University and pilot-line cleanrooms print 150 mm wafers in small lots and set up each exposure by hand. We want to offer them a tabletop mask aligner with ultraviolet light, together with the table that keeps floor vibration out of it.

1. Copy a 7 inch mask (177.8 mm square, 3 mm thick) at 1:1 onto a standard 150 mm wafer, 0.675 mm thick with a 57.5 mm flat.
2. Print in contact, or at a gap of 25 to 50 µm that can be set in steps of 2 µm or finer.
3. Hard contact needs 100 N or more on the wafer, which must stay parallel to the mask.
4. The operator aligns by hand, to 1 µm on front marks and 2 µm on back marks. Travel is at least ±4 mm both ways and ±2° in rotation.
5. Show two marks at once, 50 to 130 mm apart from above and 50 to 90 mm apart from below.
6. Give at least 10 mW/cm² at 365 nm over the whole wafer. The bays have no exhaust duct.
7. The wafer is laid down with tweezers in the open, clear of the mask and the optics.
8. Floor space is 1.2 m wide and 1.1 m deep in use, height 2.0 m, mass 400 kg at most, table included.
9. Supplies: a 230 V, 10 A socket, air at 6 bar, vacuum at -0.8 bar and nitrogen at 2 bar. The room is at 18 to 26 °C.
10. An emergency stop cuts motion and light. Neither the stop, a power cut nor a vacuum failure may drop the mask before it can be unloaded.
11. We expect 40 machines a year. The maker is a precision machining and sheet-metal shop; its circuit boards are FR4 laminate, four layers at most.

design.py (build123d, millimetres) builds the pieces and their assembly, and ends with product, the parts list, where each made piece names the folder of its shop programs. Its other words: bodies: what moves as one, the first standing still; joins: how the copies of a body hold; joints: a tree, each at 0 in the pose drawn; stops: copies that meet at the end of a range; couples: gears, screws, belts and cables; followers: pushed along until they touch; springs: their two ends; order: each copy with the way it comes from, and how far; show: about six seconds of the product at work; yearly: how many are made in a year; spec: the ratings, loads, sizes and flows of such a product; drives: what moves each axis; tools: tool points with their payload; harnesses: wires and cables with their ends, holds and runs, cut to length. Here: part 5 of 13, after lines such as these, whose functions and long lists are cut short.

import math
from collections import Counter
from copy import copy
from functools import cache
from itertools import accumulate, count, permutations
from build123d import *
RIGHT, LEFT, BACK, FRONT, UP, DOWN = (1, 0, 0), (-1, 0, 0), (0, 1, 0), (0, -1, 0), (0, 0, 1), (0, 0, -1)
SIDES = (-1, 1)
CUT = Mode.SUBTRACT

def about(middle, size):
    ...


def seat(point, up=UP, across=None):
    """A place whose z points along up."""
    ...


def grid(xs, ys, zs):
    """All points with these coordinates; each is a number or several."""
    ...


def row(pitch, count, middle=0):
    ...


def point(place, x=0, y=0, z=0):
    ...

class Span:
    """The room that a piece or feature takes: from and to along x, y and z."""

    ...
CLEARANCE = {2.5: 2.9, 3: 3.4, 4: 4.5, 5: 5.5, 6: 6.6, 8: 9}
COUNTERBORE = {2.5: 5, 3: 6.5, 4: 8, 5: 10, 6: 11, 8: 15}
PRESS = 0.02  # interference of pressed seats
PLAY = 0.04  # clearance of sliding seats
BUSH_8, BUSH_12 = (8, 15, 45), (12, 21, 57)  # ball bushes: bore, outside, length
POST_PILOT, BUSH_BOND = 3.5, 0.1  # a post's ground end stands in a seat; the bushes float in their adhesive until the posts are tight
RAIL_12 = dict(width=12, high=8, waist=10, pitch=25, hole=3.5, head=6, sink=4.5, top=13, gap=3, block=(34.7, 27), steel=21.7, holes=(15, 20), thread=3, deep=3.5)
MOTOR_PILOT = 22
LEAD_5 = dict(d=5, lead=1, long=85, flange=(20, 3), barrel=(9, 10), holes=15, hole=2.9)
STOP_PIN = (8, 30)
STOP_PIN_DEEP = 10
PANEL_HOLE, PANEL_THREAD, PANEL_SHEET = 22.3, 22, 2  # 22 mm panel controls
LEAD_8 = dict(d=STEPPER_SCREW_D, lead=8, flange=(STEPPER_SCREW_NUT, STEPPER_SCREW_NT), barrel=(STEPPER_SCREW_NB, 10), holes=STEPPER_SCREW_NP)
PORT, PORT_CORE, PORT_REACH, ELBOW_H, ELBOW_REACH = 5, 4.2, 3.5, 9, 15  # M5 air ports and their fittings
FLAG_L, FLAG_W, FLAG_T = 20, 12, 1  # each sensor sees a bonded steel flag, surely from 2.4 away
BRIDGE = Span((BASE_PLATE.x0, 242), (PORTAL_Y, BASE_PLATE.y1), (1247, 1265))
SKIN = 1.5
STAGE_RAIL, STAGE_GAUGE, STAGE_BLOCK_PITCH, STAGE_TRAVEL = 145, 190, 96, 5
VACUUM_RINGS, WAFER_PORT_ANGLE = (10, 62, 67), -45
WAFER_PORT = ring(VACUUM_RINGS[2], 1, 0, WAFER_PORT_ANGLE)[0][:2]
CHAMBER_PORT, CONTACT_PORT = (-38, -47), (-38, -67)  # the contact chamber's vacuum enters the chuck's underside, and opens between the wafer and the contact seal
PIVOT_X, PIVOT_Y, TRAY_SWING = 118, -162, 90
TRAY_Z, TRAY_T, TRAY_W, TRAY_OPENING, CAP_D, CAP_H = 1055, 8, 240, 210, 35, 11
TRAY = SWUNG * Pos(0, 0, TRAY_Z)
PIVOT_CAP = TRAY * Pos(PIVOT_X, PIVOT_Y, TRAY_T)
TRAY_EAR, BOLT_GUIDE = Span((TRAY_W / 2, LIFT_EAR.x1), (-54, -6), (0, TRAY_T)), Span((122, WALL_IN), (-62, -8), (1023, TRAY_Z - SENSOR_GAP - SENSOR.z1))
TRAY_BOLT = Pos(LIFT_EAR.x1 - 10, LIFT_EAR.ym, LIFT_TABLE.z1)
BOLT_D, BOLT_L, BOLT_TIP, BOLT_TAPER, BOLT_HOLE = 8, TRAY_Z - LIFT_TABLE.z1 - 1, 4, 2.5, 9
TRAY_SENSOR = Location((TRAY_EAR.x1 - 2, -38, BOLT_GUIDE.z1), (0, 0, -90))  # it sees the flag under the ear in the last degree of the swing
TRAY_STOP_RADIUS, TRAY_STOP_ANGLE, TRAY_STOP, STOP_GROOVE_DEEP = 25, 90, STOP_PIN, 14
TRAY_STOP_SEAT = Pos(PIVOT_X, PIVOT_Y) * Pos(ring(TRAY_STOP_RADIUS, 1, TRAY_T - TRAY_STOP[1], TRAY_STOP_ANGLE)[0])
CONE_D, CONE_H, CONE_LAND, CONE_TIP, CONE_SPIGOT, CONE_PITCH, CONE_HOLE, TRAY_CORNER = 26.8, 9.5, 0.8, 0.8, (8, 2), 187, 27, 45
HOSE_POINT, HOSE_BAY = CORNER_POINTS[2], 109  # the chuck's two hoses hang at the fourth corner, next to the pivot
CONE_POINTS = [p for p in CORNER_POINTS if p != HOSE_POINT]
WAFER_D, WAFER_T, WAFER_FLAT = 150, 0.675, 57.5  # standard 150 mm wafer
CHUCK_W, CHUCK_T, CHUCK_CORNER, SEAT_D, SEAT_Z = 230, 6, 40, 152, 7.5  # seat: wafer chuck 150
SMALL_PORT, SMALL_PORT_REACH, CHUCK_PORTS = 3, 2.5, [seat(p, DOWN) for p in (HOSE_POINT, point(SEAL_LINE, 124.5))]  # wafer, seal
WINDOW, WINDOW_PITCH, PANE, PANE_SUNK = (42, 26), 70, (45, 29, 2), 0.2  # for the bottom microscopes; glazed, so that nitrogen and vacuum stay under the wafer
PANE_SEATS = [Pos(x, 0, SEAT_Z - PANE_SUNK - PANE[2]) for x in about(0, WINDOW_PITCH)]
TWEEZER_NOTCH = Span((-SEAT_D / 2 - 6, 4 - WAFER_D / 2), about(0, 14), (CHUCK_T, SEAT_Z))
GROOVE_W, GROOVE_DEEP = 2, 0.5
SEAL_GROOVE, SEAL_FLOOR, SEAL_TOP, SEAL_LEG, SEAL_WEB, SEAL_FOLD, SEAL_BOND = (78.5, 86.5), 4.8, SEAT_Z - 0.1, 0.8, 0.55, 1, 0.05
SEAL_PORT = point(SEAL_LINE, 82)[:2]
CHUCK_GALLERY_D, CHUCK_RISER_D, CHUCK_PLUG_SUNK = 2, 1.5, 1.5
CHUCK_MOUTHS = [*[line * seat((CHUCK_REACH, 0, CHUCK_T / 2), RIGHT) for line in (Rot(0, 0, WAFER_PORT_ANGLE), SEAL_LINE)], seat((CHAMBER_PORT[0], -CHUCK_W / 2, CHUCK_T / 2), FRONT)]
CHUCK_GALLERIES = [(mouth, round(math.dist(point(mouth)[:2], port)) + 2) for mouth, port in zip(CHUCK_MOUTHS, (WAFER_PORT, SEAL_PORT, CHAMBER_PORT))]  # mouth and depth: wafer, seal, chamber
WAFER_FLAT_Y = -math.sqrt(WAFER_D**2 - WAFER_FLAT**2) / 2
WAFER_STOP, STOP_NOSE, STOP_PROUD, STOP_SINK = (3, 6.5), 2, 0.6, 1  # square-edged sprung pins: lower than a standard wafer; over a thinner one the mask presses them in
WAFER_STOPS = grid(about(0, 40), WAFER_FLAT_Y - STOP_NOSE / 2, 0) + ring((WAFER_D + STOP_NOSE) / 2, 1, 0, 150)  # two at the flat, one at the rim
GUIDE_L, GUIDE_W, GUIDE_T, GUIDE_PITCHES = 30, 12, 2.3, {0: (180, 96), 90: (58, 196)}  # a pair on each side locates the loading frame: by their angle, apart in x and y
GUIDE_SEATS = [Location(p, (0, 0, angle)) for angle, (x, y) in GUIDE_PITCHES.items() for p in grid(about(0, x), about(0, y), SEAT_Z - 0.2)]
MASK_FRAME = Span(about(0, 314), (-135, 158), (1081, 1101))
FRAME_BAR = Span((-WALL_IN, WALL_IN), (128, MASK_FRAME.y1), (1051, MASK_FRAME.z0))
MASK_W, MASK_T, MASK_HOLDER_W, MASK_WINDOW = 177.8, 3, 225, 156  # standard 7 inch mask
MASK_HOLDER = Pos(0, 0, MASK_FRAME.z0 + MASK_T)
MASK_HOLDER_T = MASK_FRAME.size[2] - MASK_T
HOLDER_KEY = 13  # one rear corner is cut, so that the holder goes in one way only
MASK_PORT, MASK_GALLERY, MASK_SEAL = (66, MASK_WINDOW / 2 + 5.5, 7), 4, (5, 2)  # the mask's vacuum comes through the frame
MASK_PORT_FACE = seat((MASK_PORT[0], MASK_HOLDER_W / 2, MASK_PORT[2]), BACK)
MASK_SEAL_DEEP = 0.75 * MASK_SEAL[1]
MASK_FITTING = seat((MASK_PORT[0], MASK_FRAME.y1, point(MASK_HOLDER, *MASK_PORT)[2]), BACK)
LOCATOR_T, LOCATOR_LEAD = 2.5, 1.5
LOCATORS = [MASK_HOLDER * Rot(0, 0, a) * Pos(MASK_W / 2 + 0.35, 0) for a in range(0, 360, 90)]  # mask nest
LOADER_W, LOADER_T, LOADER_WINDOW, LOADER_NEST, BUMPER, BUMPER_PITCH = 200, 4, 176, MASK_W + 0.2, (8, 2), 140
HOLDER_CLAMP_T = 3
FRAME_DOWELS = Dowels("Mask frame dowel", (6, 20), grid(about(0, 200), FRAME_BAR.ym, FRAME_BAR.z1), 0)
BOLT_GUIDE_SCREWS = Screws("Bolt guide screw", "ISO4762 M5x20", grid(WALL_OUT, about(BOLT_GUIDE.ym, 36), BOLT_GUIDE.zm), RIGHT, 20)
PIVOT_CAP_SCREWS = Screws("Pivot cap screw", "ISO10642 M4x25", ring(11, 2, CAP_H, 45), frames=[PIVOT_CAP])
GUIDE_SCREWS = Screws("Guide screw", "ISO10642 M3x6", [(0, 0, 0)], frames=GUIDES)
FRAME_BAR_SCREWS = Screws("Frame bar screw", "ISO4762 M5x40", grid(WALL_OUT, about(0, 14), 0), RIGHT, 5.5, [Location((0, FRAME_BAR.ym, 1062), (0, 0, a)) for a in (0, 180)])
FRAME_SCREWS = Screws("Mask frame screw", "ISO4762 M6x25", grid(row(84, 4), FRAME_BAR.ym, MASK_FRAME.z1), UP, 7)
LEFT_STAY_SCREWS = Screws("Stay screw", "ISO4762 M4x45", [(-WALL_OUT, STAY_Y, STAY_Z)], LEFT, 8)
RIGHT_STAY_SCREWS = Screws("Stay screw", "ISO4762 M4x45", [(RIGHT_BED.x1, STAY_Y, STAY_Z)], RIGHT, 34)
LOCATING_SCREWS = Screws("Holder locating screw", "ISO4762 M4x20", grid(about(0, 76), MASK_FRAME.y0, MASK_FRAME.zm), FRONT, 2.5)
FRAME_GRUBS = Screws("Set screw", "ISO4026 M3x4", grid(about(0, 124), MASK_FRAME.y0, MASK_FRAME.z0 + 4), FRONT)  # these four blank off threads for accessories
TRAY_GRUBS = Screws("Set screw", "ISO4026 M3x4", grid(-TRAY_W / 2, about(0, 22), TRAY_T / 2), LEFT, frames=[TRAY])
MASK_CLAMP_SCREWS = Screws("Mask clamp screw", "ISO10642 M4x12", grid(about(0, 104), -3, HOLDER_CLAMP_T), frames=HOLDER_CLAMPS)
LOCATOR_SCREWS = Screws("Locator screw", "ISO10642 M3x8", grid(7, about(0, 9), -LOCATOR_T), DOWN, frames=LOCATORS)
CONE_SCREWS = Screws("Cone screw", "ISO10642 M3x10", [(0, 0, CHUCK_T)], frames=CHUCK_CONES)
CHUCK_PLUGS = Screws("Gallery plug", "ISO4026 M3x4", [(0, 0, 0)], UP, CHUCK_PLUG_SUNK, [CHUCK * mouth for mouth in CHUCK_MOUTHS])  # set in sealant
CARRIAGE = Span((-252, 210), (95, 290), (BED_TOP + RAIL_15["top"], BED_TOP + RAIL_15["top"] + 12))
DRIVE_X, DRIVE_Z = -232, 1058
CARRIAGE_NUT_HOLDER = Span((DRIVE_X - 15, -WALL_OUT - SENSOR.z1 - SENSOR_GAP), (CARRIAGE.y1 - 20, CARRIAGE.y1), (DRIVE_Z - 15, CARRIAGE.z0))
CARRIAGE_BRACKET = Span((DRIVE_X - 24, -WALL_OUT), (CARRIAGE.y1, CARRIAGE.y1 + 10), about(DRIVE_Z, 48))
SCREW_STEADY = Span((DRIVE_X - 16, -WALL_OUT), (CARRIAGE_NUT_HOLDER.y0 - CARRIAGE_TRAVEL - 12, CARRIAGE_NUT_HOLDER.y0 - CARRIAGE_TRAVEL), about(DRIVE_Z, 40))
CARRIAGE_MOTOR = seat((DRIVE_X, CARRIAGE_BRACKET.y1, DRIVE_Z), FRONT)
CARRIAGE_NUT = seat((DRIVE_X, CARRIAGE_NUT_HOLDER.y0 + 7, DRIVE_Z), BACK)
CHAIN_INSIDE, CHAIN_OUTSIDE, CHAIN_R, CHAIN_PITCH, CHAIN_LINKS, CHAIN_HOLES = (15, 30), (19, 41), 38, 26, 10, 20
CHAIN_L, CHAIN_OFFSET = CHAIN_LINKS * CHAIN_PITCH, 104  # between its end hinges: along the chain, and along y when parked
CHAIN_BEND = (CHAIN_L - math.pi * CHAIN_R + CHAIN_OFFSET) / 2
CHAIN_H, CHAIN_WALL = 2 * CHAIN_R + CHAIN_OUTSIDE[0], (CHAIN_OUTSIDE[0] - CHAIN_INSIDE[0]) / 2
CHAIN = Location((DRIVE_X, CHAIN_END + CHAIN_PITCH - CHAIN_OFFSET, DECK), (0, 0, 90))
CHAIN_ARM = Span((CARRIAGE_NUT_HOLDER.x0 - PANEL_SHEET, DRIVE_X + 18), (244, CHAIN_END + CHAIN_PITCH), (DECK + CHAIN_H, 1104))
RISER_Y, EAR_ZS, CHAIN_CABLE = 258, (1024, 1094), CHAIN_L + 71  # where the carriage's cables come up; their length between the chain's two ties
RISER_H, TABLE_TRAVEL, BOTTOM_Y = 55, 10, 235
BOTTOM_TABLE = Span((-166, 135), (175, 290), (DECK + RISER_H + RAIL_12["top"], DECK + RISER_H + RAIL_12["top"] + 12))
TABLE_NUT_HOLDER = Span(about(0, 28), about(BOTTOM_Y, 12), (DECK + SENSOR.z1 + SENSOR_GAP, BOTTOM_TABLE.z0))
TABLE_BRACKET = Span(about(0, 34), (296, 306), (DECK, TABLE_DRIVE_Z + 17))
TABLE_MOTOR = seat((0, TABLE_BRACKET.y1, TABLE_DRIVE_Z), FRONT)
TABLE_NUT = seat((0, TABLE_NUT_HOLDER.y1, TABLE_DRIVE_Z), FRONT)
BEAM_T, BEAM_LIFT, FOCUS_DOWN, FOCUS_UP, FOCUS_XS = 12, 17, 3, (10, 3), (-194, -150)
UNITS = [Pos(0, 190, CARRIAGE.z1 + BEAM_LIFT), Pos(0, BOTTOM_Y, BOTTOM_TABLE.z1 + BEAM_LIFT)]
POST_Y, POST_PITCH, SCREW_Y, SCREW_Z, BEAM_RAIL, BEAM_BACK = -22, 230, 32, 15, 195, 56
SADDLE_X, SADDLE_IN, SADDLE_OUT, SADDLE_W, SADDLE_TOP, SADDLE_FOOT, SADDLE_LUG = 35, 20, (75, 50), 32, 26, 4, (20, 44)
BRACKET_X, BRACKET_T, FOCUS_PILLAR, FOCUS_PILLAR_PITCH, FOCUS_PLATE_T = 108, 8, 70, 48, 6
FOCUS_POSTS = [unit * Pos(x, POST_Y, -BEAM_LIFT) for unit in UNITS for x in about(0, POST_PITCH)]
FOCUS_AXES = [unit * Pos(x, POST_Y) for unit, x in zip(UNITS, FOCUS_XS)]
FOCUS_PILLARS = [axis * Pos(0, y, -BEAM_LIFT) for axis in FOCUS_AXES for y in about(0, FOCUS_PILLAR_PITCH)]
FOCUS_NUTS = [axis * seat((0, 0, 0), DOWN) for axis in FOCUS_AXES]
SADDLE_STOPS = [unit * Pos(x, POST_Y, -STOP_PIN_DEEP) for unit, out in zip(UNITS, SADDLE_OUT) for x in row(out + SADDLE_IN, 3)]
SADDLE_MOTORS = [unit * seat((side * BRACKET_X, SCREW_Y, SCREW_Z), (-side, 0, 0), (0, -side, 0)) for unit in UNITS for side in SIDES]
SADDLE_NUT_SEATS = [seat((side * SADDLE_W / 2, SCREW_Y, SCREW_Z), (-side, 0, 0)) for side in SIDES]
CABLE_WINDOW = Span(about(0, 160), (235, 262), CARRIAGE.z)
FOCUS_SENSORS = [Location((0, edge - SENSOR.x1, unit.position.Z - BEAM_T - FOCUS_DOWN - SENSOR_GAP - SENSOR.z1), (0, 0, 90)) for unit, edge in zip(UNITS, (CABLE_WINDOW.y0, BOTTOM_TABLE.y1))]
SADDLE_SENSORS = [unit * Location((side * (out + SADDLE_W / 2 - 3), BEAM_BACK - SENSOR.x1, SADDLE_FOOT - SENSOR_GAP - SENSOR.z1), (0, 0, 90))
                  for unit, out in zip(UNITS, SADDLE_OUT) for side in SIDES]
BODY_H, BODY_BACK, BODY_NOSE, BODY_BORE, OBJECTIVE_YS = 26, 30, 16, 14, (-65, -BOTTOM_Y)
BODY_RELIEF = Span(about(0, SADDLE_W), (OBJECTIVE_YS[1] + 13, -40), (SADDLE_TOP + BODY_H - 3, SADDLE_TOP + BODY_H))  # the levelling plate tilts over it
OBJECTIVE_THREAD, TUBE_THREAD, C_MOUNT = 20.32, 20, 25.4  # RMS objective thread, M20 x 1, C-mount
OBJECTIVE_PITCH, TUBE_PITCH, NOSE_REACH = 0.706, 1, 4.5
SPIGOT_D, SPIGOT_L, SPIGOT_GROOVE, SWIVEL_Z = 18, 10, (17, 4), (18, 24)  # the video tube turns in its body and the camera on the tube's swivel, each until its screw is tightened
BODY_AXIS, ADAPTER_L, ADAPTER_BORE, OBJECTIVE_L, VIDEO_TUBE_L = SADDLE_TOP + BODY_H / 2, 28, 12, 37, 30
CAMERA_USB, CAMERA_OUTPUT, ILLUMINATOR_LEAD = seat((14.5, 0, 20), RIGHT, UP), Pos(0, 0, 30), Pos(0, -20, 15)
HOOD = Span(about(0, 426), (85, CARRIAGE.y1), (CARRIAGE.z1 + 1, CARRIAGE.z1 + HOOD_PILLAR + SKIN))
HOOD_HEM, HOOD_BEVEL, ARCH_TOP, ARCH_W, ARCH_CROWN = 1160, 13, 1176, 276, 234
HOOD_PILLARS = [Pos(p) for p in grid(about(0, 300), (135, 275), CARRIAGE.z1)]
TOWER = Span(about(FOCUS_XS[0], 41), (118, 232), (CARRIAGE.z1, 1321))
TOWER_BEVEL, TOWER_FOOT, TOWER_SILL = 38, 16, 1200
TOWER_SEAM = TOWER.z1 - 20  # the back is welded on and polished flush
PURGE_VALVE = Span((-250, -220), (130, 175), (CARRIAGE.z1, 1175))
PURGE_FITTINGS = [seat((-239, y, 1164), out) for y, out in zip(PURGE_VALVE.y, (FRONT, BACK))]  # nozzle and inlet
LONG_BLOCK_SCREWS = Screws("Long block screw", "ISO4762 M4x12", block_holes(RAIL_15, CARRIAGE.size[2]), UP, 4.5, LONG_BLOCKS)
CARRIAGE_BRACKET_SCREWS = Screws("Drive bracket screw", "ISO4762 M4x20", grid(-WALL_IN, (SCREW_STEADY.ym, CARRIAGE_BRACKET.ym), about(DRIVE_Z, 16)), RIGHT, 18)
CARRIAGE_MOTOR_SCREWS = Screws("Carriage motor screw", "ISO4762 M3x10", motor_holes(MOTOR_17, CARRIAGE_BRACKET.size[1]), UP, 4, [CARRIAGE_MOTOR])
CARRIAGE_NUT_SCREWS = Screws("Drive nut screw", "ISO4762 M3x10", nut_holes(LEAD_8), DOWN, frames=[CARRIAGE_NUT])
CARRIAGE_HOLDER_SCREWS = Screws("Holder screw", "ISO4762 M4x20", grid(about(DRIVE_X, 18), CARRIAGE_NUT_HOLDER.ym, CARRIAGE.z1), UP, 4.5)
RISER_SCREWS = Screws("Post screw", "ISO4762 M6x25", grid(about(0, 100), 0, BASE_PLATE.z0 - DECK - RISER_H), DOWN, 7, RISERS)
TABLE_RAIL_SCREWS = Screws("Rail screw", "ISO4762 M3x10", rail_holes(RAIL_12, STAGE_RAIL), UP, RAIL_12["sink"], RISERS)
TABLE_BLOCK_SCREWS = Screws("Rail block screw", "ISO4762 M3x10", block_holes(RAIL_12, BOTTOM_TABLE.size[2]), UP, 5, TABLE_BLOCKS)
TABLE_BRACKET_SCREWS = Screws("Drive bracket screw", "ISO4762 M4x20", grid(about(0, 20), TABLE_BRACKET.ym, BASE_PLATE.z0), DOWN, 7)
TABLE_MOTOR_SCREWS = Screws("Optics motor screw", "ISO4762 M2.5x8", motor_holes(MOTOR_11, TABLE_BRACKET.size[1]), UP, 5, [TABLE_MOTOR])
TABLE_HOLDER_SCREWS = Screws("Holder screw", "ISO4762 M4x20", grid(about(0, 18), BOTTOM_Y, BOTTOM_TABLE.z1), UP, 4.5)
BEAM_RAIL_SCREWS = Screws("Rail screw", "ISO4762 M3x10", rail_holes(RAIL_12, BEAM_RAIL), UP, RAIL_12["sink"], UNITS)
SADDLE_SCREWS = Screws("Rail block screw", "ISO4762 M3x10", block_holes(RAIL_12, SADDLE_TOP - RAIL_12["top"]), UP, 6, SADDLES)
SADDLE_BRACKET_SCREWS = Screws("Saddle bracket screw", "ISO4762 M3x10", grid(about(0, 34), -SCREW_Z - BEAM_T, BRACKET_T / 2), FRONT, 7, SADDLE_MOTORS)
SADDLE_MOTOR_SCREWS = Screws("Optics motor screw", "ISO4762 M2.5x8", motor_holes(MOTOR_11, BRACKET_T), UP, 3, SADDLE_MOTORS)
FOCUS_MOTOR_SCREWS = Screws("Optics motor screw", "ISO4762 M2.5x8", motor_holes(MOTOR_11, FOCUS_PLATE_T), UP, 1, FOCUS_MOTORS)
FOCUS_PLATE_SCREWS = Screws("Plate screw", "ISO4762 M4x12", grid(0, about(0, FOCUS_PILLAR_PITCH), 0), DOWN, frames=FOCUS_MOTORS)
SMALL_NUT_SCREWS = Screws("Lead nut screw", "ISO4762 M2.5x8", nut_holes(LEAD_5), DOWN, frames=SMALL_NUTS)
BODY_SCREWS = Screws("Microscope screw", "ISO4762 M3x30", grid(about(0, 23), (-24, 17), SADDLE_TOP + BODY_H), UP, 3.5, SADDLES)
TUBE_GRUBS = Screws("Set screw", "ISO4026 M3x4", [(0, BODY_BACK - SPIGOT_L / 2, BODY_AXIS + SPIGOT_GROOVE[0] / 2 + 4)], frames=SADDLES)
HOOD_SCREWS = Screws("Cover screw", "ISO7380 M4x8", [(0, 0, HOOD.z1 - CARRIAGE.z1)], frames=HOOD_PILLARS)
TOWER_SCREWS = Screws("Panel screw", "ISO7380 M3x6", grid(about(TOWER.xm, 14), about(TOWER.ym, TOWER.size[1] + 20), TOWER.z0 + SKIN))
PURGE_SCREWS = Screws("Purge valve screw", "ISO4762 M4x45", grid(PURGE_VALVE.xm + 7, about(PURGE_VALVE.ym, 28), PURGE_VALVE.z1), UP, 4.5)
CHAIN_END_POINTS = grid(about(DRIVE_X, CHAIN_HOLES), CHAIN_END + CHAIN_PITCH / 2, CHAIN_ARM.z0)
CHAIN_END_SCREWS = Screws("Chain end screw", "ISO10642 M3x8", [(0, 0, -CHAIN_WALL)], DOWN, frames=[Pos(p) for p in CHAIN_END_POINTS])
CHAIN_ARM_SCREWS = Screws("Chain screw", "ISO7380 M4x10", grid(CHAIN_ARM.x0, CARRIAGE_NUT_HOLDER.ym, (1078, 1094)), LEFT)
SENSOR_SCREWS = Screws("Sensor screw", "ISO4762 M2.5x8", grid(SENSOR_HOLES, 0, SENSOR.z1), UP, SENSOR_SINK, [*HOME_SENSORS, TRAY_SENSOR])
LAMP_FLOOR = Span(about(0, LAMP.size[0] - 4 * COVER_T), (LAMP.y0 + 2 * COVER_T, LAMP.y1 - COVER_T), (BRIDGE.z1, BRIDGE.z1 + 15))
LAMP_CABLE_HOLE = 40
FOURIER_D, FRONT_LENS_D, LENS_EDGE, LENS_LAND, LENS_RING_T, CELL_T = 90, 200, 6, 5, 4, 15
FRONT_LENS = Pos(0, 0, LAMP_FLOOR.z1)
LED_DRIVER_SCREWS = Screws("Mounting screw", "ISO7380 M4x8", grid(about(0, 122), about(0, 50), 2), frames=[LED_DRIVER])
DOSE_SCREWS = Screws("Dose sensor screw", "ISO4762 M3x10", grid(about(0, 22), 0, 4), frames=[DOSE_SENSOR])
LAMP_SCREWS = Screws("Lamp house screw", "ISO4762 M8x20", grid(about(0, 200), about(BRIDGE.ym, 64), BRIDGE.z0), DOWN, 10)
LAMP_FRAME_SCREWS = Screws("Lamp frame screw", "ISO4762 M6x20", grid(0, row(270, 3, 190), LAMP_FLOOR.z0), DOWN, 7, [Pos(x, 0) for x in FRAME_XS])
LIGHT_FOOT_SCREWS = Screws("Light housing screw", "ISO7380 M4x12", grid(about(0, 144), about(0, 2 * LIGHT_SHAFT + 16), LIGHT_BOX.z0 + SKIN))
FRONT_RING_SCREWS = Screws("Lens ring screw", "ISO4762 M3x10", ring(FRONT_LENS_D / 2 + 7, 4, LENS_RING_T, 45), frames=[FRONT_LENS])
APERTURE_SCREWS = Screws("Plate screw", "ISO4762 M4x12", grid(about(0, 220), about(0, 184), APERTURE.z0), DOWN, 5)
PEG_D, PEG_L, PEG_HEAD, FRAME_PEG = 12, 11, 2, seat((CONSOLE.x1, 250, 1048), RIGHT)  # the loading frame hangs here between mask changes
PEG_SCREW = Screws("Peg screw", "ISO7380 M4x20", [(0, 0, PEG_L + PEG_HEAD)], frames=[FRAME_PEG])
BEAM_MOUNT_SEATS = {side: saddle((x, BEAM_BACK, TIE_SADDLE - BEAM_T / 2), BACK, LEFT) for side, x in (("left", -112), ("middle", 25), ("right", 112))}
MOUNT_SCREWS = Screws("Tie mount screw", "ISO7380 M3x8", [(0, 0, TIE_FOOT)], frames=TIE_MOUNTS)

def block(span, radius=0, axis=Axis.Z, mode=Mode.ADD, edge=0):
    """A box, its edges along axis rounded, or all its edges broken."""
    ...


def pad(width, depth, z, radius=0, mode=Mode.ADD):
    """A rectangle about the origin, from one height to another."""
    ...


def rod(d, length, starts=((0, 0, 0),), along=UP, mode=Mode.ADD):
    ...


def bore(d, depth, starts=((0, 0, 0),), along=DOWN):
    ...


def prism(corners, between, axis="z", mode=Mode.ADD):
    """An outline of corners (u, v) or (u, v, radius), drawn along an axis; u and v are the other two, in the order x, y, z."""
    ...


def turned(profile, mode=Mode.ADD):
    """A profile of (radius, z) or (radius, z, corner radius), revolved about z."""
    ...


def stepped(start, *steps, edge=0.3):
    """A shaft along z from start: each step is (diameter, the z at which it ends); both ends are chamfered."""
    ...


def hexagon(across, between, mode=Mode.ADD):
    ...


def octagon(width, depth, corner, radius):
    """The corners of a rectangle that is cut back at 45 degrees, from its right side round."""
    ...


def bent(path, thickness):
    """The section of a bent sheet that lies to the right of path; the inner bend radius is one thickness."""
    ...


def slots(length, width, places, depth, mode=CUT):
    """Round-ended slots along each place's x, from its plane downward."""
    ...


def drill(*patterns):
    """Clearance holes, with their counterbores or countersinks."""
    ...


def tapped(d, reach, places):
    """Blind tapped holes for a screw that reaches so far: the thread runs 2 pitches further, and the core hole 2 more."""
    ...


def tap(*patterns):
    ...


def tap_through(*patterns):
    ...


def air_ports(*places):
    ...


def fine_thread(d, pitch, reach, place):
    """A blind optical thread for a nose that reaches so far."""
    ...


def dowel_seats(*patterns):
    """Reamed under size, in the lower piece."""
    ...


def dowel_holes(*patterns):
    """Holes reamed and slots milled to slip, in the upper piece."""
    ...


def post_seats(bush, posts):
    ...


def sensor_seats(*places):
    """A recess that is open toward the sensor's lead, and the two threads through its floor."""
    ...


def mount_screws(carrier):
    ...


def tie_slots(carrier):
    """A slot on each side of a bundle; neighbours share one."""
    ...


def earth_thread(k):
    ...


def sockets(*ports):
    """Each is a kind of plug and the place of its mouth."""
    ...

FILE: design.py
def make_bolt_guide():
    with BuildPart(BOLT_GUIDE.datum) as guide:
        block(BOLT_GUIDE, 2)
        bore(BOLT_D, BOLT_L, [point(TRAY_BOLT)], UP)
        tap(BOLT_GUIDE_SCREWS, SENSOR_SCREWS.within(TRAY_SENSOR))
    return guide.part


def make_tray_bolt():
    """Both ends are alike: one leads into the tray, and the other slides on the lift table as the stage moves."""
    r, tip = BOLT_D / 2 - PLAY, BOLT_TIP / 2
    with BuildPart() as bolt:
        turned([(0, 0), (tip, 0), (r, BOLT_TAPER), (r, BOLT_L - BOLT_TAPER), (tip, BOLT_L), (0, BOLT_L)])
    return bolt.part


def make_sensor_flag():
    with BuildPart() as flag:
        pad(FLAG_L, FLAG_W, (0, FLAG_T), 1.5)
    return flag.part


def make_pivot_cap():
    with BuildPart() as cap:
        stepped(0, (CAP_D, CAP_H), edge=0.6)
        drill(PIVOT_CAP_SCREWS.within())
    return cap.part


def make_tray():
    """A frame for the chuck, and the slotted arm with its finger dish."""
    half, ear = TRAY_W / 2, TRAY_EAR
    with BuildPart() as tray:
        prism([(half, half, 45), (-half, half, 45), (-half, -half + 12, 30), (-104, -136, 20), (-112, -228, 12), (-66, -228, 12), (-66, -200, 10),
               (158, -196, 34), (158, -124, 28), (half, -124, 8), (half, ear.y0, 8), (ear.x1, ear.y0, 5), (ear.x1, ear.y1, 5), (half, ear.y1, 8)], (0, TRAY_T))
        prism([*octagon(TRAY_OPENING, TRAY_OPENING, TRAY_CORNER, 12)[:-1], (78, -HOSE_BAY, 12), (HOSE_BAY, -HOSE_BAY, 20), (HOSE_BAY, -78, 12),
               (TRAY_OPENING / 2, TRAY_CORNER - TRAY_OPENING / 2, 12)], (0, TRAY_T), mode=CUT)
        slots(54, 9, [Location((x, -162, TRAY_T), (0, 0, 58)) for x in row(26, 7, -2)], TRAY_T)
        with Locations((-89, -207, TRAY_T)):
            turned([(0, 0), (0, -2.5), (10, -2.5), (17, 0)], CUT)
        bore(10, TRAY_T, [(PIVOT_X, PIVOT_Y, TRAY_T)])
        bore(TRAY_STOP[0] - PRESS, TRAY_STOP[1], [point(TRAY_STOP_SEAT)], UP)
        bore(CONE_HOLE, TRAY_T, CONE_POINTS, UP)
        bore(BOLT_HOLE, TRAY_T, [(*point(TRAY_BOLT)[:2], TRAY_T)])
        tap(TRAY_GRUBS.within())
        drill(PIVOT_CAP_SCREWS.within(TRAY.inverse() * PIVOT_CAP))
    return tray.part


def make_chuck():
    with BuildPart() as chuck:
        pad(CHUCK_W, CHUCK_W, (0, CHUCK_T), CHUCK_CORNER)
        rod(SEAT_D, SEAT_Z)
        block(TWEEZER_NOTCH, 3.5, mode=CUT)
        for radius in VACUUM_RINGS:
            inner, outer = about(radius, GROOVE_W)
            turned([(inner, SEAT_Z), (inner, SEAT_Z - GROOVE_DEEP), (outer, SEAT_Z - GROOVE_DEEP), (outer, SEAT_Z)], CUT)
        slots(135, GROOVE_W, [Location((0, 0, SEAT_Z), (0, 0, 90))], GROOVE_DEEP)
        bore(CHUCK_RISER_D, SEAT_Z - CHUCK_T / 2, [(*port, SEAT_Z) for port in (WAFER_PORT, SEAL_PORT, CONTACT_PORT)])
        bore(CHUCK_RISER_D, CHUCK_T / 2, [(*CHAMBER_PORT, 0)], UP)
        for mouth, depth in CHUCK_GALLERIES:
            with Locations(mouth):
                bore(CHUCK_GALLERY_D, depth)
        tapped(CHUCK_PLUGS.d, CHUCK_PLUGS.length + CHUCK_PLUG_SUNK, CHUCK_MOUTHS)
        tapped(SMALL_PORT, SMALL_PORT_REACH, CHUCK_PORTS)
        turned([(r, z) for r, z in zip(SEAL_GROOVE + SEAL_GROOVE[::-1], (SEAL_FLOOR, SEAL_FLOOR, CHUCK_T, CHUCK_T))], CUT)
        with Locations(*PANE_SEATS):
            pad(*WINDOW, (-SEAT_Z, 0), 5.5, CUT)
            pad(PANE[0] + 0.4, PANE[1] + 0.4, (0, SEAT_Z), 7.2, CUT)
        bore(CONE_SPIGOT[0], CONE_SPIGOT[1] + 0.3, CONE_POINTS, UP)
        drill(CONE_SCREWS.within(*[Pos(p) for p in CONE_POINTS]))
        bore(WAFER_STOP[0] - PRESS, SEAT_Z, WAFER_STOPS, UP)
        slots(GUIDE_L + 0.4, GUIDE_W + 0.4, GUIDE_SEATS, GUIDE_T)
        tap_through(GUIDE_SCREWS.within(*GUIDE_SEATS))
    return chuck.part


def make_chuck_cone():
    with BuildPart() as cone:
        turned([(0, -CONE_H), (CONE_TIP / 2, -CONE_H), (CONE_D / 2, -CONE_LAND), (CONE_D / 2, 0), (0, 0)])
        rod(CONE_SPIGOT[0] - PLAY, CONE_SPIGOT[1])
        tap(CONE_SCREWS.within())
    return cone.part


def make_chuck_window():
    with BuildPart() as pane:
        pad(*PANE[:2], (0, PANE[2]), 7)
    return pane.part


def make_wafer_stop():
    with BuildPart() as sleeve:
        stepped(0.5, WAFER_STOP, edge=0.2)
        bore(STOP_NOSE + PLAY, 3 + STOP_SINK, [(0, 0, WAFER_STOP[1])])
    return sleeve.part


def make_wafer_stop_pin():
    with BuildPart() as pin:
        rod(STOP_NOSE, SEAT_Z + STOP_PROUD - WAFER_STOP[1] + 3, [(0, 0, SEAT_Z + STOP_PROUD)], DOWN)
    return pin.part


def make_contact_seal():
    """Two legs, bonded into the groove, and a thin fold that hangs between them."""
    inner, outer = SEAL_GROOVE[0] + SEAL_BOND, SEAL_GROOVE[1] - SEAL_BOND
    left, middle, right, under = inner + SEAL_LEG, (inner + outer) / 2, outer - SEAL_LEG, SEAL_TOP - 1.3 * SEAL_WEB
    with BuildPart() as seal:
        with BuildSketch(Plane.XZ):
            with BuildLine():
                Polyline((left, under), (left, SEAL_FLOOR), (inner, SEAL_FLOOR), (inner, SEAL_TOP), (left, SEAL_TOP))
                ThreePointArc((left, SEAL_TOP), (middle, SEAL_TOP - SEAL_FOLD), (right, SEAL_TOP))
                Polyline((right, SEAL_TOP), (outer, SEAL_TOP), (outer, SEAL_FLOOR), (right, SEAL_FLOOR), (right, under))
                ThreePointArc((right, under), (middle, SEAL_TOP - SEAL_FOLD - SEAL_WEB), (left, under))
            make_face()
        revolve(axis=Axis.Z)
    return seal.part


def make_loading_guide():
    with BuildPart() as guide:
        slots(GUIDE_L, GUIDE_W, [Pos()], GUIDE_T, Mode.ADD)
        drill(GUIDE_SCREWS.within())
    return guide.part


def make_wafer():
    with BuildPart() as wafer:
        rod(WAFER_D, WAFER_T)
        block(Span(about(0, WAFER_D), (-WAFER_D, WAFER_FLAT_Y), (0, WAFER_T)), mode=CUT)
    return wafer.part


def make_frame_bar():
    with BuildPart(FRAME_BAR.datum) as bar:
        block(FRAME_BAR)
        dowel_seats(FRAME_DOWELS)
        tap(FRAME_BAR_SCREWS, FRAME_SCREWS)
    return bar.part


def keyed_square(x, y, key, radius):
    """The outline of the mask holder and its pocket."""
    return [(x[0], y[0], radius), (x[1], y[0], radius), (x[1], y[1], radius), (x[0] + key, y[1], radius), (x[0], y[1] - key, radius)]


def make_mask_frame():
    f = MASK_FRAME
    with BuildPart(f.datum) as frame:
        block(f, 14)
        chamfer(frame.edges().group_by(Axis.Z)[-1], 1.5)
        prism(keyed_square(about(0, MASK_HOLDER_W + 1), about(-0.5, MASK_HOLDER_W + 1), HOLDER_KEY - 0.5, 8.5), (f.z0 + MASK_T, f.z1), mode=CUT)  # two screws push the holder to its rear wall
        pad(MASK_HOLDER_W - 13, MASK_HOLDER_W - 13, f.z, 8.5, CUT)
        bore(PORT_CORE, f.y1 - MASK_HOLDER_W / 2, [point(MASK_FITTING)], FRONT)
        air_ports(MASK_FITTING)
        dowel_holes(FRAME_DOWELS)
        drill(FRAME_SCREWS)
        tap(LEFT_STAY_SCREWS, RIGHT_STAY_SCREWS, MASK_CLAMP_SCREWS, FRAME_GRUBS)
        tap_through(LOCATING_SCREWS)
        with Locations(*LOCATING_SCREWS.places()):
            bore(COUNTERBORE[4], LOCATING_SCREWS.sink + 1, [(0, 0, LOCATING_SCREWS.sink)])
    return frame.part


def make_mask_holder():
    with BuildPart() as holder:
        prism(keyed_square(about(0, MASK_HOLDER_W), about(0, MASK_HOLDER_W), HOLDER_KEY, 10), (0, MASK_HOLDER_T))
        pad(MASK_WINDOW + 14, MASK_WINDOW + 14, (0, 1), 16, CUT)  # vacuum groove between two lapped lands
        pad(MASK_WINDOW + 8, MASK_WINDOW + 8, (0, 1), 13)
        pad(MASK_WINDOW, MASK_WINDOW, (0, MASK_HOLDER_T), 9, CUT)
        pad(MASK_WINDOW + 30, MASK_WINDOW + 30, (11, MASK_HOLDER_T), 12, CUT)
        bore(2, MASK_PORT[2], [MASK_PORT])
        with Locations(MASK_PORT_FACE):
            bore(MASK_GALLERY, MASK_HOLDER_W / 2 - MASK_PORT[1] + 1.5)
            bore(MASK_SEAL[0] + 2 * MASK_SEAL[1], MASK_SEAL_DEEP)
        tap(LOCATOR_SCREWS.within(*[MASK_HOLDER.inverse() * place for place in LOCATORS]))
    return holder.part


def make_mask():
    with BuildPart() as plate:
        pad(MASK_W, MASK_W, (-MASK_T, 0))
    return plate.part


def make_mask_locator():
    with BuildPart() as lug:
        block(Span((0, 14), about(0, 22), (-LOCATOR_T, 0)), 3)
        chamfer(lug.edges().group_by(Axis.Z)[0], LOCATOR_LEAD)
        drill(LOCATOR_SCREWS.within())
    return lug.part


def make_loading_frame():
    """It carries a mask by its corners, between bumpers; the grooves under it fit over the chuck's guides."""
    bumpers = grid(about(0, BUMPER_PITCH), about(0, LOADER_NEST + BUMPER[0]), LOADER_T)
    with BuildPart() as frame:
        pad(LOADER_W, LOADER_W, (0, LOADER_T), 12)
        rod(*BUMPER, bumpers + [(y, x, z) for x, y, z in bumpers])
        bore(LOADER_WINDOW, LOADER_T, along=UP)
        with Locations(*[Pos(0, y) for y in about(0, GUIDE_PITCHES[0][1])], *[Location((x, 0, 0), (0, 0, 90)) for x in about(0, GUIDE_PITCHES[90][0])]):
            pad(LOADER_W, GUIDE_W + 0.4, (0, SEAT_Z - CHUCK_T), mode=CUT)
    return frame.part


def make_frame_peg():
    with BuildPart() as peg:
        stepped(0, (PEG_D, PEG_L), (PEG_D + 8, PEG_L + PEG_HEAD))
        drill(PEG_SCREW.within())
    return peg.part


def make_mask_holder_clamp():
    with BuildPart() as strip:
        prism([(-62, 10), (-62, -10, 6), (62, -10, 6), (62, 10)], (0, HOLDER_CLAMP_T))
        drill(MASK_CLAMP_SCREWS.within())
    return strip.part


# ---------------------------------------------------------------- Microscopes
def motor_seat(place, depth):
    with Locations(place):
        bore(MOTOR_PILOT + 0.1, depth, along=UP)


def nut_seat(place, lead, depth):
    with Locations(place):
        bore(lead["barrel"][0] + 0.2, depth, along=UP)


def focus_holes(unit):
    """In the plate under a beam: threads for the posts and pillars, and room for the lead screw."""
    bore(10, 12, [point(post) for post in FOCUS_POSTS[2 * unit:2 * unit + 2]])
    bore(4, 12, [point(pillar) for pillar in FOCUS_PILLARS[2 * unit:2 * unit + 2]])
    bore(8, 30, [point(FOCUS_AXES[unit])])


def make_carriage_plate():
    c = CARRIAGE
    with BuildPart(c.datum) as plate:
        prism([(c.x0, c.y0 + 25, 5), (-216, c.y0 + 25, 6), (-216, c.y0, 5), (-100, c.y0, 5), (-100, 147, 12), (100, 147, 12), (100, c.y0, 5), (c.x1, c.y0, 5),
               (c.x1, c.y1, 5), (c.x0, c.y1, 3)], c.z)
        block(CABLE_WINDOW, 12, mode=CUT)
        sensor_seats(FOCUS_SENSORS[0])
        focus_holes(0)
        bore(4, c.size[2], [point(pillar) for pillar in HOOD_PILLARS])
        drill(LONG_BLOCK_SCREWS, CARRIAGE_HOLDER_SCREWS)
        block(Span(about(c.x0, 20), about(RISER_Y, 24), c.z), 6, mode=CUT)  # for the cables
        tap(TOWER_SCREWS, mount_screws("Carriage plate"))
        tap_through(PURGE_SCREWS)
        post_seats(BUSH_12, FOCUS_POSTS[:2])
    return plate.part

def make_carriage_bracket():
    with BuildPart(CARRIAGE_BRACKET.datum) as bracket:
        block(CARRIAGE_BRACKET)
        motor_seat(CARRIAGE_MOTOR, CARRIAGE_BRACKET.size[1])
        drill(CARRIAGE_MOTOR_SCREWS)
        tap(CARRIAGE_BRACKET_SCREWS)
    return bracket.part


def make_screw_steady():
    with BuildPart(SCREW_STEADY.datum) as steady:
        block(SCREW_STEADY)
        bore(LEAD_8["d"] + 0.2, SCREW_STEADY.size[1], [(DRIVE_X, SCREW_STEADY.y0, DRIVE_Z)], BACK)
        tap(CARRIAGE_BRACKET_SCREWS, mount_screws("Screw steady"))
    return steady.part


def make_carriage_nut_holder():
    with BuildPart(CARRIAGE_NUT_HOLDER.datum) as holder:
        block(CARRIAGE_NUT_HOLDER)
        nut_seat(CARRIAGE_NUT, LEAD_8, 20)
        bore(LEAD_8["flange"][0] + 1, 10, [point(CARRIAGE_NUT)], FRONT)
        tap(CARRIAGE_HOLDER_SCREWS, CARRIAGE_NUT_SCREWS, CHAIN_ARM_SCREWS)
    return holder.part


def make_chain_arm():
    a, neck, ear = CHAIN_ARM, about(CARRIAGE_NUT_HOLDER.ym, 18), about(EAR_ZS[0], 20)
    with BuildPart(a.datum) as arm:
        prism(bent([(a.x1, a.z0), (a.x0, a.z0), (a.x0, a.z1)], PANEL_SHEET), a.y, "y")
        prism([(neck[0], a.z0), (a.y1, a.z0), (a.y1, a.z0 + 16, 3), (neck[1], a.z0 + 45, 8), (neck[1], a.z1, 3), (a.y0, a.z1, 3), (a.y0, a.z1 - 20, 3), (neck[0], a.z1 - 20, 3),
               (neck[0], ear[1], 3), (a.y0, ear[1], 3), (a.y0, ear[0], 3), (neck[0], ear[0], 3)], a.x, "x", Mode.INTERSECT)
        tie_slots("Chain arm")
        drill(CHAIN_ARM_SCREWS, CHAIN_END_SCREWS)
    return arm.part


def along_chain(length):
    """The place on the chain's pitch line so far from its fixed hinge."""
    arc = min(max(length - CHAIN_BEND, 0), math.pi * CHAIN_R)
    return Pos(CHAIN_BEND, 0, CHAIN_H / 2) * Rot(0, -math.degrees(arc / CHAIN_R), 0) * Pos(length - CHAIN_BEND - arc, 0, -CHAIN_R)


def make_energy_chain():
    """Its fixed end lies at the origin; the lower run goes along +x, and the upper one comes back over it."""
    bend, middle = CHAIN_BEND, CHAIN_H / 2
    with BuildPart() as chain:
        for (high, wide), mode in ((CHAIN_OUTSIDE, Mode.ADD), (CHAIN_INSIDE, CUT)):
            inner, outer = about(CHAIN_R, high)
            fixed, moving = -CHAIN_PITCH, CHAIN_OFFSET
            prism([(fixed, middle - outer), (bend + outer, middle - outer, outer - 0.5), (bend + outer, middle + outer, outer - 0.5), (moving, middle + outer),
                   (moving, middle + inner), (bend + inner, middle + inner, inner - 0.5), (bend + inner, middle - inner, inner - 0.5), (fixed, middle - inner)], about(0, wide), "y", mode)
        with Locations(*[along_chain((k + 0.5) * CHAIN_PITCH) for k in range(CHAIN_LINKS)]):  # between the cross bars
            Box(CHAIN_PITCH / 2, CHAIN_INSIDE[1], 1.5 * CHAIN_OUTSIDE[0], mode=CUT)
        block(Span((fixed, -4), about(0, CHAIN_INSIDE[1]), (CHAIN_OUTSIDE[0] / 2, CHAIN_OUTSIDE[0])), mode=CUT)  # the end bracket is open for its screws
        for side in SIDES:  # the links' pins
            bore(8, 0.8, [point(along_chain(k * CHAIN_PITCH), y=side * CHAIN_OUTSIDE[1] / 2) for k in range(CHAIN_LINKS + 1)], (0, -side, 0))
        bore(CLEARANCE[4], 3, grid(fixed + CHAIN_PITCH / 2, about(0, CHAIN_HOLES), 3))
    return chain.part


def make_chain_end():
    """The chain's moving bracket, open below for its screws."""
    hinge = CHAIN_OFFSET
    link = Span((hinge - CHAIN_PITCH, hinge), about(0, CHAIN_OUTSIDE[1]), (CHAIN_H - CHAIN_OUTSIDE[0], CHAIN_H))
    with BuildPart() as bracket:
        block(link)
        block(Span(link.x, about(0, CHAIN_INSIDE[1]), about(link.zm, CHAIN_INSIDE[0])), mode=CUT)
        block(Span((link.x0, link.x1 - 4), about(0, CHAIN_INSIDE[1]), (link.z0, link.zm)), mode=CUT)
        drill(CHAIN_END_SCREWS.within(*[CHAIN.inverse() * Pos(p) for p in CHAIN_END_POINTS]))
    return bracket.part


def make_riser():
    with BuildPart() as riser:
        pad(STAGE_RAIL, 20, (-RISER_H, 0), 2)
        tap(RISER_SCREWS.within(), TABLE_RAIL_SCREWS.within())
    return riser.part


def make_bottom_table():
    with BuildPart(BOTTOM_TABLE.datum) as table:
        block(BOTTOM_TABLE, 5)
        focus_holes(1)
        sensor_seats(FOCUS_SENSORS[1])
        drill(TABLE_BLOCK_SCREWS, TABLE_HOLDER_SCREWS)
        post_seats(BUSH_12, FOCUS_POSTS[2:])
    return table.part


def make_table_bracket():
    with BuildPart(TABLE_BRACKET.datum) as bracket:
        block(TABLE_BRACKET)
        motor_seat(TABLE_MOTOR, TABLE_BRACKET.size[1])
        drill(TABLE_MOTOR_SCREWS)
        tap(TABLE_BRACKET_SCREWS)
    return bracket.part


def make_table_nut_holder():
    with BuildPart(TABLE_NUT_HOLDER.datum) as holder:
        block(TABLE_NUT_HOLDER)
        nut_seat(TABLE_NUT, LEAD_5, 20)
        tap(TABLE_HOLDER_SCREWS, SMALL_NUT_SCREWS.within(TABLE_NUT))
    return holder.part


def make_microscope_beam(unit):
    own, ear, pair = UNITS[unit].inverse(), FOCUS_XS[unit] - 13, slice(2 * unit, 2 * unit + 2)
    with BuildPart() as beam:
        prism([(ear, POST_Y - 14, 4), (132, POST_Y - 14, 4), (132, BEAM_BACK, 4), (-132, BEAM_BACK, 4), (-132, POST_Y + 14, 6), (ear, POST_Y + 14, 4)], (-BEAM_T, 0))
        bore(BUSH_12[1] + BUSH_BOND, BEAM_T, grid(about(0, POST_PITCH), POST_Y, 0))
        bore(STOP_PIN[0] - PRESS, BEAM_T, [point(own * pin, z=STOP_PIN_DEEP) for pin in SADDLE_STOPS[3 * unit:3 * unit + 3]])
        sensor_seats(*[own * sensor for sensor in SADDLE_SENSORS[pair]])
        nut_seat(own * FOCUS_NUTS[unit], LEAD_5, BEAM_T)
        drill(SADDLE_BRACKET_SCREWS.within(*[own * motor for motor in SADDLE_MOTORS[pair]]))
        tap_through(BEAM_RAIL_SCREWS.within(), SMALL_NUT_SCREWS.within(own * FOCUS_NUTS[unit]))
        tap(MOUNT_SCREWS.within(*BEAM_MOUNT_SEATS.values()))
    return beam.part


def make_top_beam():
    return make_microscope_beam(0)


def make_bottom_beam():
    return make_microscope_beam(1)


def make_focus_motor_plate():
    with BuildPart() as plate:
        pad(30, FOCUS_PILLAR_PITCH + 12, (0, FOCUS_PLATE_T), 3)
        motor_seat(Pos(), FOCUS_PLATE_T)
        drill(FOCUS_MOTOR_SCREWS.within(), FOCUS_PLATE_SCREWS.within())
    return plate.part


def make_saddle_bracket():
    with BuildPart() as bracket:
        pad(42, 2 * SCREW_Z, (0, BRACKET_T))
        motor_seat(Pos(), BRACKET_T)
        drill(SADDLE_MOTOR_SCREWS.within())
        tap(SADDLE_BRACKET_SCREWS.within())
    return bracket.part


def make_saddle():
    front, back = SADDLE_LUG
    with BuildPart() as saddle:
        prism([(-30, RAIL_12["top"]), (front, RAIL_12["top"]), (front, SADDLE_FOOT), (back, SADDLE_FOOT), (back, SADDLE_TOP), (-30, SADDLE_TOP)], about(0, SADDLE_W), "x")
        nut_seat(SADDLE_NUT_SEATS[0], LEAD_5, SADDLE_W)
        drill(SADDLE_SCREWS.within())
        tap(BODY_SCREWS.within(), SMALL_NUT_SCREWS.within(*SADDLE_NUT_SEATS))
    return saddle.part


def make_microscope_body(unit):
    """The light turns at a rod mirror under or over the objective and runs back to the camera."""
    y, looks = OBJECTIVE_YS[unit], (DOWN, UP)[unit]
    with BuildPart() as body:
        block(Span(about(0, SADDLE_W), (y - BODY_NOSE, BODY_BACK), about(BODY_AXIS, BODY_H)))
        if looks == UP:
            block(BODY_RELIEF, mode=CUT)
        bore(BODY_BORE, BODY_BACK + BODY_NOSE - y, [(0, BODY_BACK, BODY_AXIS)], FRONT)
        bore(SPIGOT_D, SPIGOT_L + 1, [(0, BODY_BACK, BODY_AXIS)], FRONT)
        bore(TUBE_GRUBS.d, BODY_H, [(0, BODY_BACK - SPIGOT_L / 2, BODY_AXIS)], UP)
        with Locations(seat((0, y, BODY_AXIS), looks)):
            bore(10, BODY_H, along=UP)
            fine_thread(TUBE_THREAD, TUBE_PITCH, NOSE_REACH, Pos(0, 0, BODY_H / 2))
        drill(BODY_SCREWS.within())
    return body.part


def make_top_microscope_body():
    return make_microscope_body(0)


def make_bottom_microscope_body():
    return make_microscope_body(1)


def make_rod_mirror():
    with BuildPart() as glass:
        rod(BODY_BORE - 0.05, BODY_NOSE + 6, [(0, -BODY_NOSE, 0)], BACK)
        prism([(-8, 8), (8, -8), (8, 8)], about(0, 16), "x", CUT)
    return glass.part


def make_objective_adapter():
    with BuildPart() as adapter:
        stepped(-NOSE_REACH, (TUBE_THREAD, NOSE_REACH), (TUBE_THREAD - 1.5, NOSE_REACH + 1.5), (22, 13), (25, ADAPTER_L), edge=0.5)
        bore(ADAPTER_BORE, 40, [(0, 0, ADAPTER_L)])
        fine_thread(OBJECTIVE_THREAD, OBJECTIVE_PITCH, NOSE_REACH, Pos(0, 0, ADAPTER_L))
    return adapter.part


def make_top_objective():
    with BuildPart() as objective:
        stepped(-4.5, (OBJECTIVE_THREAD, 0), (24, 8), (22, 14), (23, OBJECTIVE_L - 3), (18, OBJECTIVE_L), edge=0.5)
        bore(12, 1.5, [(0, 0, OBJECTIVE_L)])
    return objective.part


def make_bottom_objective():
    with BuildPart() as objective:
        stepped(-4, (TUBE_THREAD, 0), (24, 14), edge=0.5)
        bore(14, 1.5, [(0, 0, 14)])
    return objective.part


def make_video_tube():
    (near, far), (seam, lock) = about(-SPIGOT_L / 2, SPIGOT_GROOVE[1]), SWIVEL_Z
    with BuildPart() as tube:
        stepped(-SPIGOT_L, (SPIGOT_D - PLAY, near), (SPIGOT_GROOVE[0], far), (SPIGOT_D - PLAY, 0), (25, seam - 1), (23, seam), (28, VIDEO_TUBE_L), (C_MOUNT, VIDEO_TUBE_L + 4))
        rod(10, 24, [(0, 0, 10)], FRONT)  # the yellow illuminator
        with Locations(seat((0, -16.5, lock), FRONT)):  # the swivel's clamp screw
            rod(5.5, 4, along=DOWN)
            hexagon(2.5, (-1.5, 0), CUT)
    return tube.part


def make_camera():
    with BuildPart() as camera:
        pad(29, 29, (0, 30), 2)
        bore(C_MOUNT, 6, along=UP)
        sockets(("USB-C", CAMERA_USB), ("JST GH 2", CAMERA_OUTPUT))
    return camera.part


def make_microscope_hood():
    h, fold = HOOD, HOOD.x1 - 2 * SKIN
    flat = h.y0 + HOOD_BEVEL + 6
    with BuildPart(h.datum) as hood:
        prism(bent([(h.y0, HOOD_HEM), (h.y0, h.z1 - HOOD_BEVEL), (h.y0 + HOOD_BEVEL, h.z1), (h.y1, h.z1), (h.y1, h.z1 - 20)], SKIN), (h.x0, fold), "x")
        prism(bent([(fold - 1, h.z1), (h.x1, h.z1), (h.x1, h.z0)], SKIN), (flat, h.y1 - 5), "y")
        prism([(h.y0 + 2, HOOD_HEM), (flat, HOOD_HEM), (flat, h.z1 - 6), (h.y0 + 10, h.z1 - 6), (h.y0 + 2, h.z1 - HOOD_BEVEL - 1)], (h.x1 - SKIN, h.x1), "x")
        prism([(-ARCH_W / 2, HOOD_HEM), (ARCH_W / 2, HOOD_HEM), (ARCH_CROWN / 2, ARCH_TOP, 40), (-ARCH_CROWN / 2, ARCH_TOP, 40)], about(h.y0, 6), "y", CUT)
        block(Span((h.x0 - 10, TOWER.x1 + 1), about(TOWER.ym, TOWER.size[1] + 3), about(h.z1, 6)), 1, mode=CUT)
        drill(HOOD_SCREWS)
    return hood.part


def tower_path():
    t = TOWER
    return [(t.y0, t.z0), (t.y0, t.z1 - TOWER_BEVEL), (t.y0 + TOWER_BEVEL, t.z1), (t.y1, t.z1), (t.y1, t.z0)]


def make_tower_band():
    t, foot = TOWER, TOWER.z0 + SKIN
    with BuildPart(t.datum) as band:
        prism(bent([(t.y0 - TOWER_FOOT, foot), (t.y0, foot), *tower_path()[1:-1], (t.y1, TOWER_SEAM)], SKIN), (t.x0 + SKIN, t.x1 - SKIN), "x")
        drill(TOWER_SCREWS)
    return band.part


def make_tower_back():
    t, foot = TOWER, TOWER.z0 + SKIN
    with BuildPart(t.datum) as back:
        prism(bent([(t.y1, TOWER_SEAM), (t.y1, foot), (t.y1 + TOWER_FOOT, foot)], SKIN), (t.x0 + SKIN, t.x1 - SKIN), "x")
        drill(TOWER_SCREWS)
    return back.part


def make_tower_cheek(x, bottom):
    t = TOWER
    with BuildPart(t.datum) as cheek:
        prism([(t.y0, bottom), *[(*p, 2 * SKIN) for p in tower_path()[1:-1]], (t.y1, bottom)], (x, x + SKIN), "x")
    return cheek.part


def make_tower_outer_cheek():
    return make_tower_cheek(TOWER.x0, TOWER.z0)


def make_tower_inner_cheek():
    return make_tower_cheek(TOWER.x1 - SKIN, TOWER_SILL)


def make_purge_valve():
    with BuildPart(PURGE_VALVE.datum) as valve:
        block(PURGE_VALVE, 3, Axis.Y)
        with Locations(*PURGE_FITTINGS):
            bore(PORT, 6)
        drill(PURGE_SCREWS)
    return valve.part


# ---------------------------------------------------------------- Lamp house
def make_lamp_floor():
    f = LAMP_FLOOR
    with BuildPart(f.datum) as floor:
        block(f, 3)
        bore(FRONT_LENS_D + 0.3, LENS_EDGE, [point(FRONT_LENS)])
        bore(FRONT_LENS_D - 2 * LENS_LAND, f.size[2], [point(FRONT_LENS)])
        bore(LAMP_CABLE_HOLE, f.size[2], [(0, BRIDGE.ym, f.z1)])
        drill(LAMP_FRAME_SCREWS)
        earth_thread(3)
        tap(FRONT_RING_SCREWS, LIGHT_FOOT_SCREWS, APERTURE_SCREWS, LED_DRIVER_SCREWS, DOSE_SCREWS, mount_screws("Lamp floor"))
        tap_through(LAMP_SCREWS)
    return floor.part
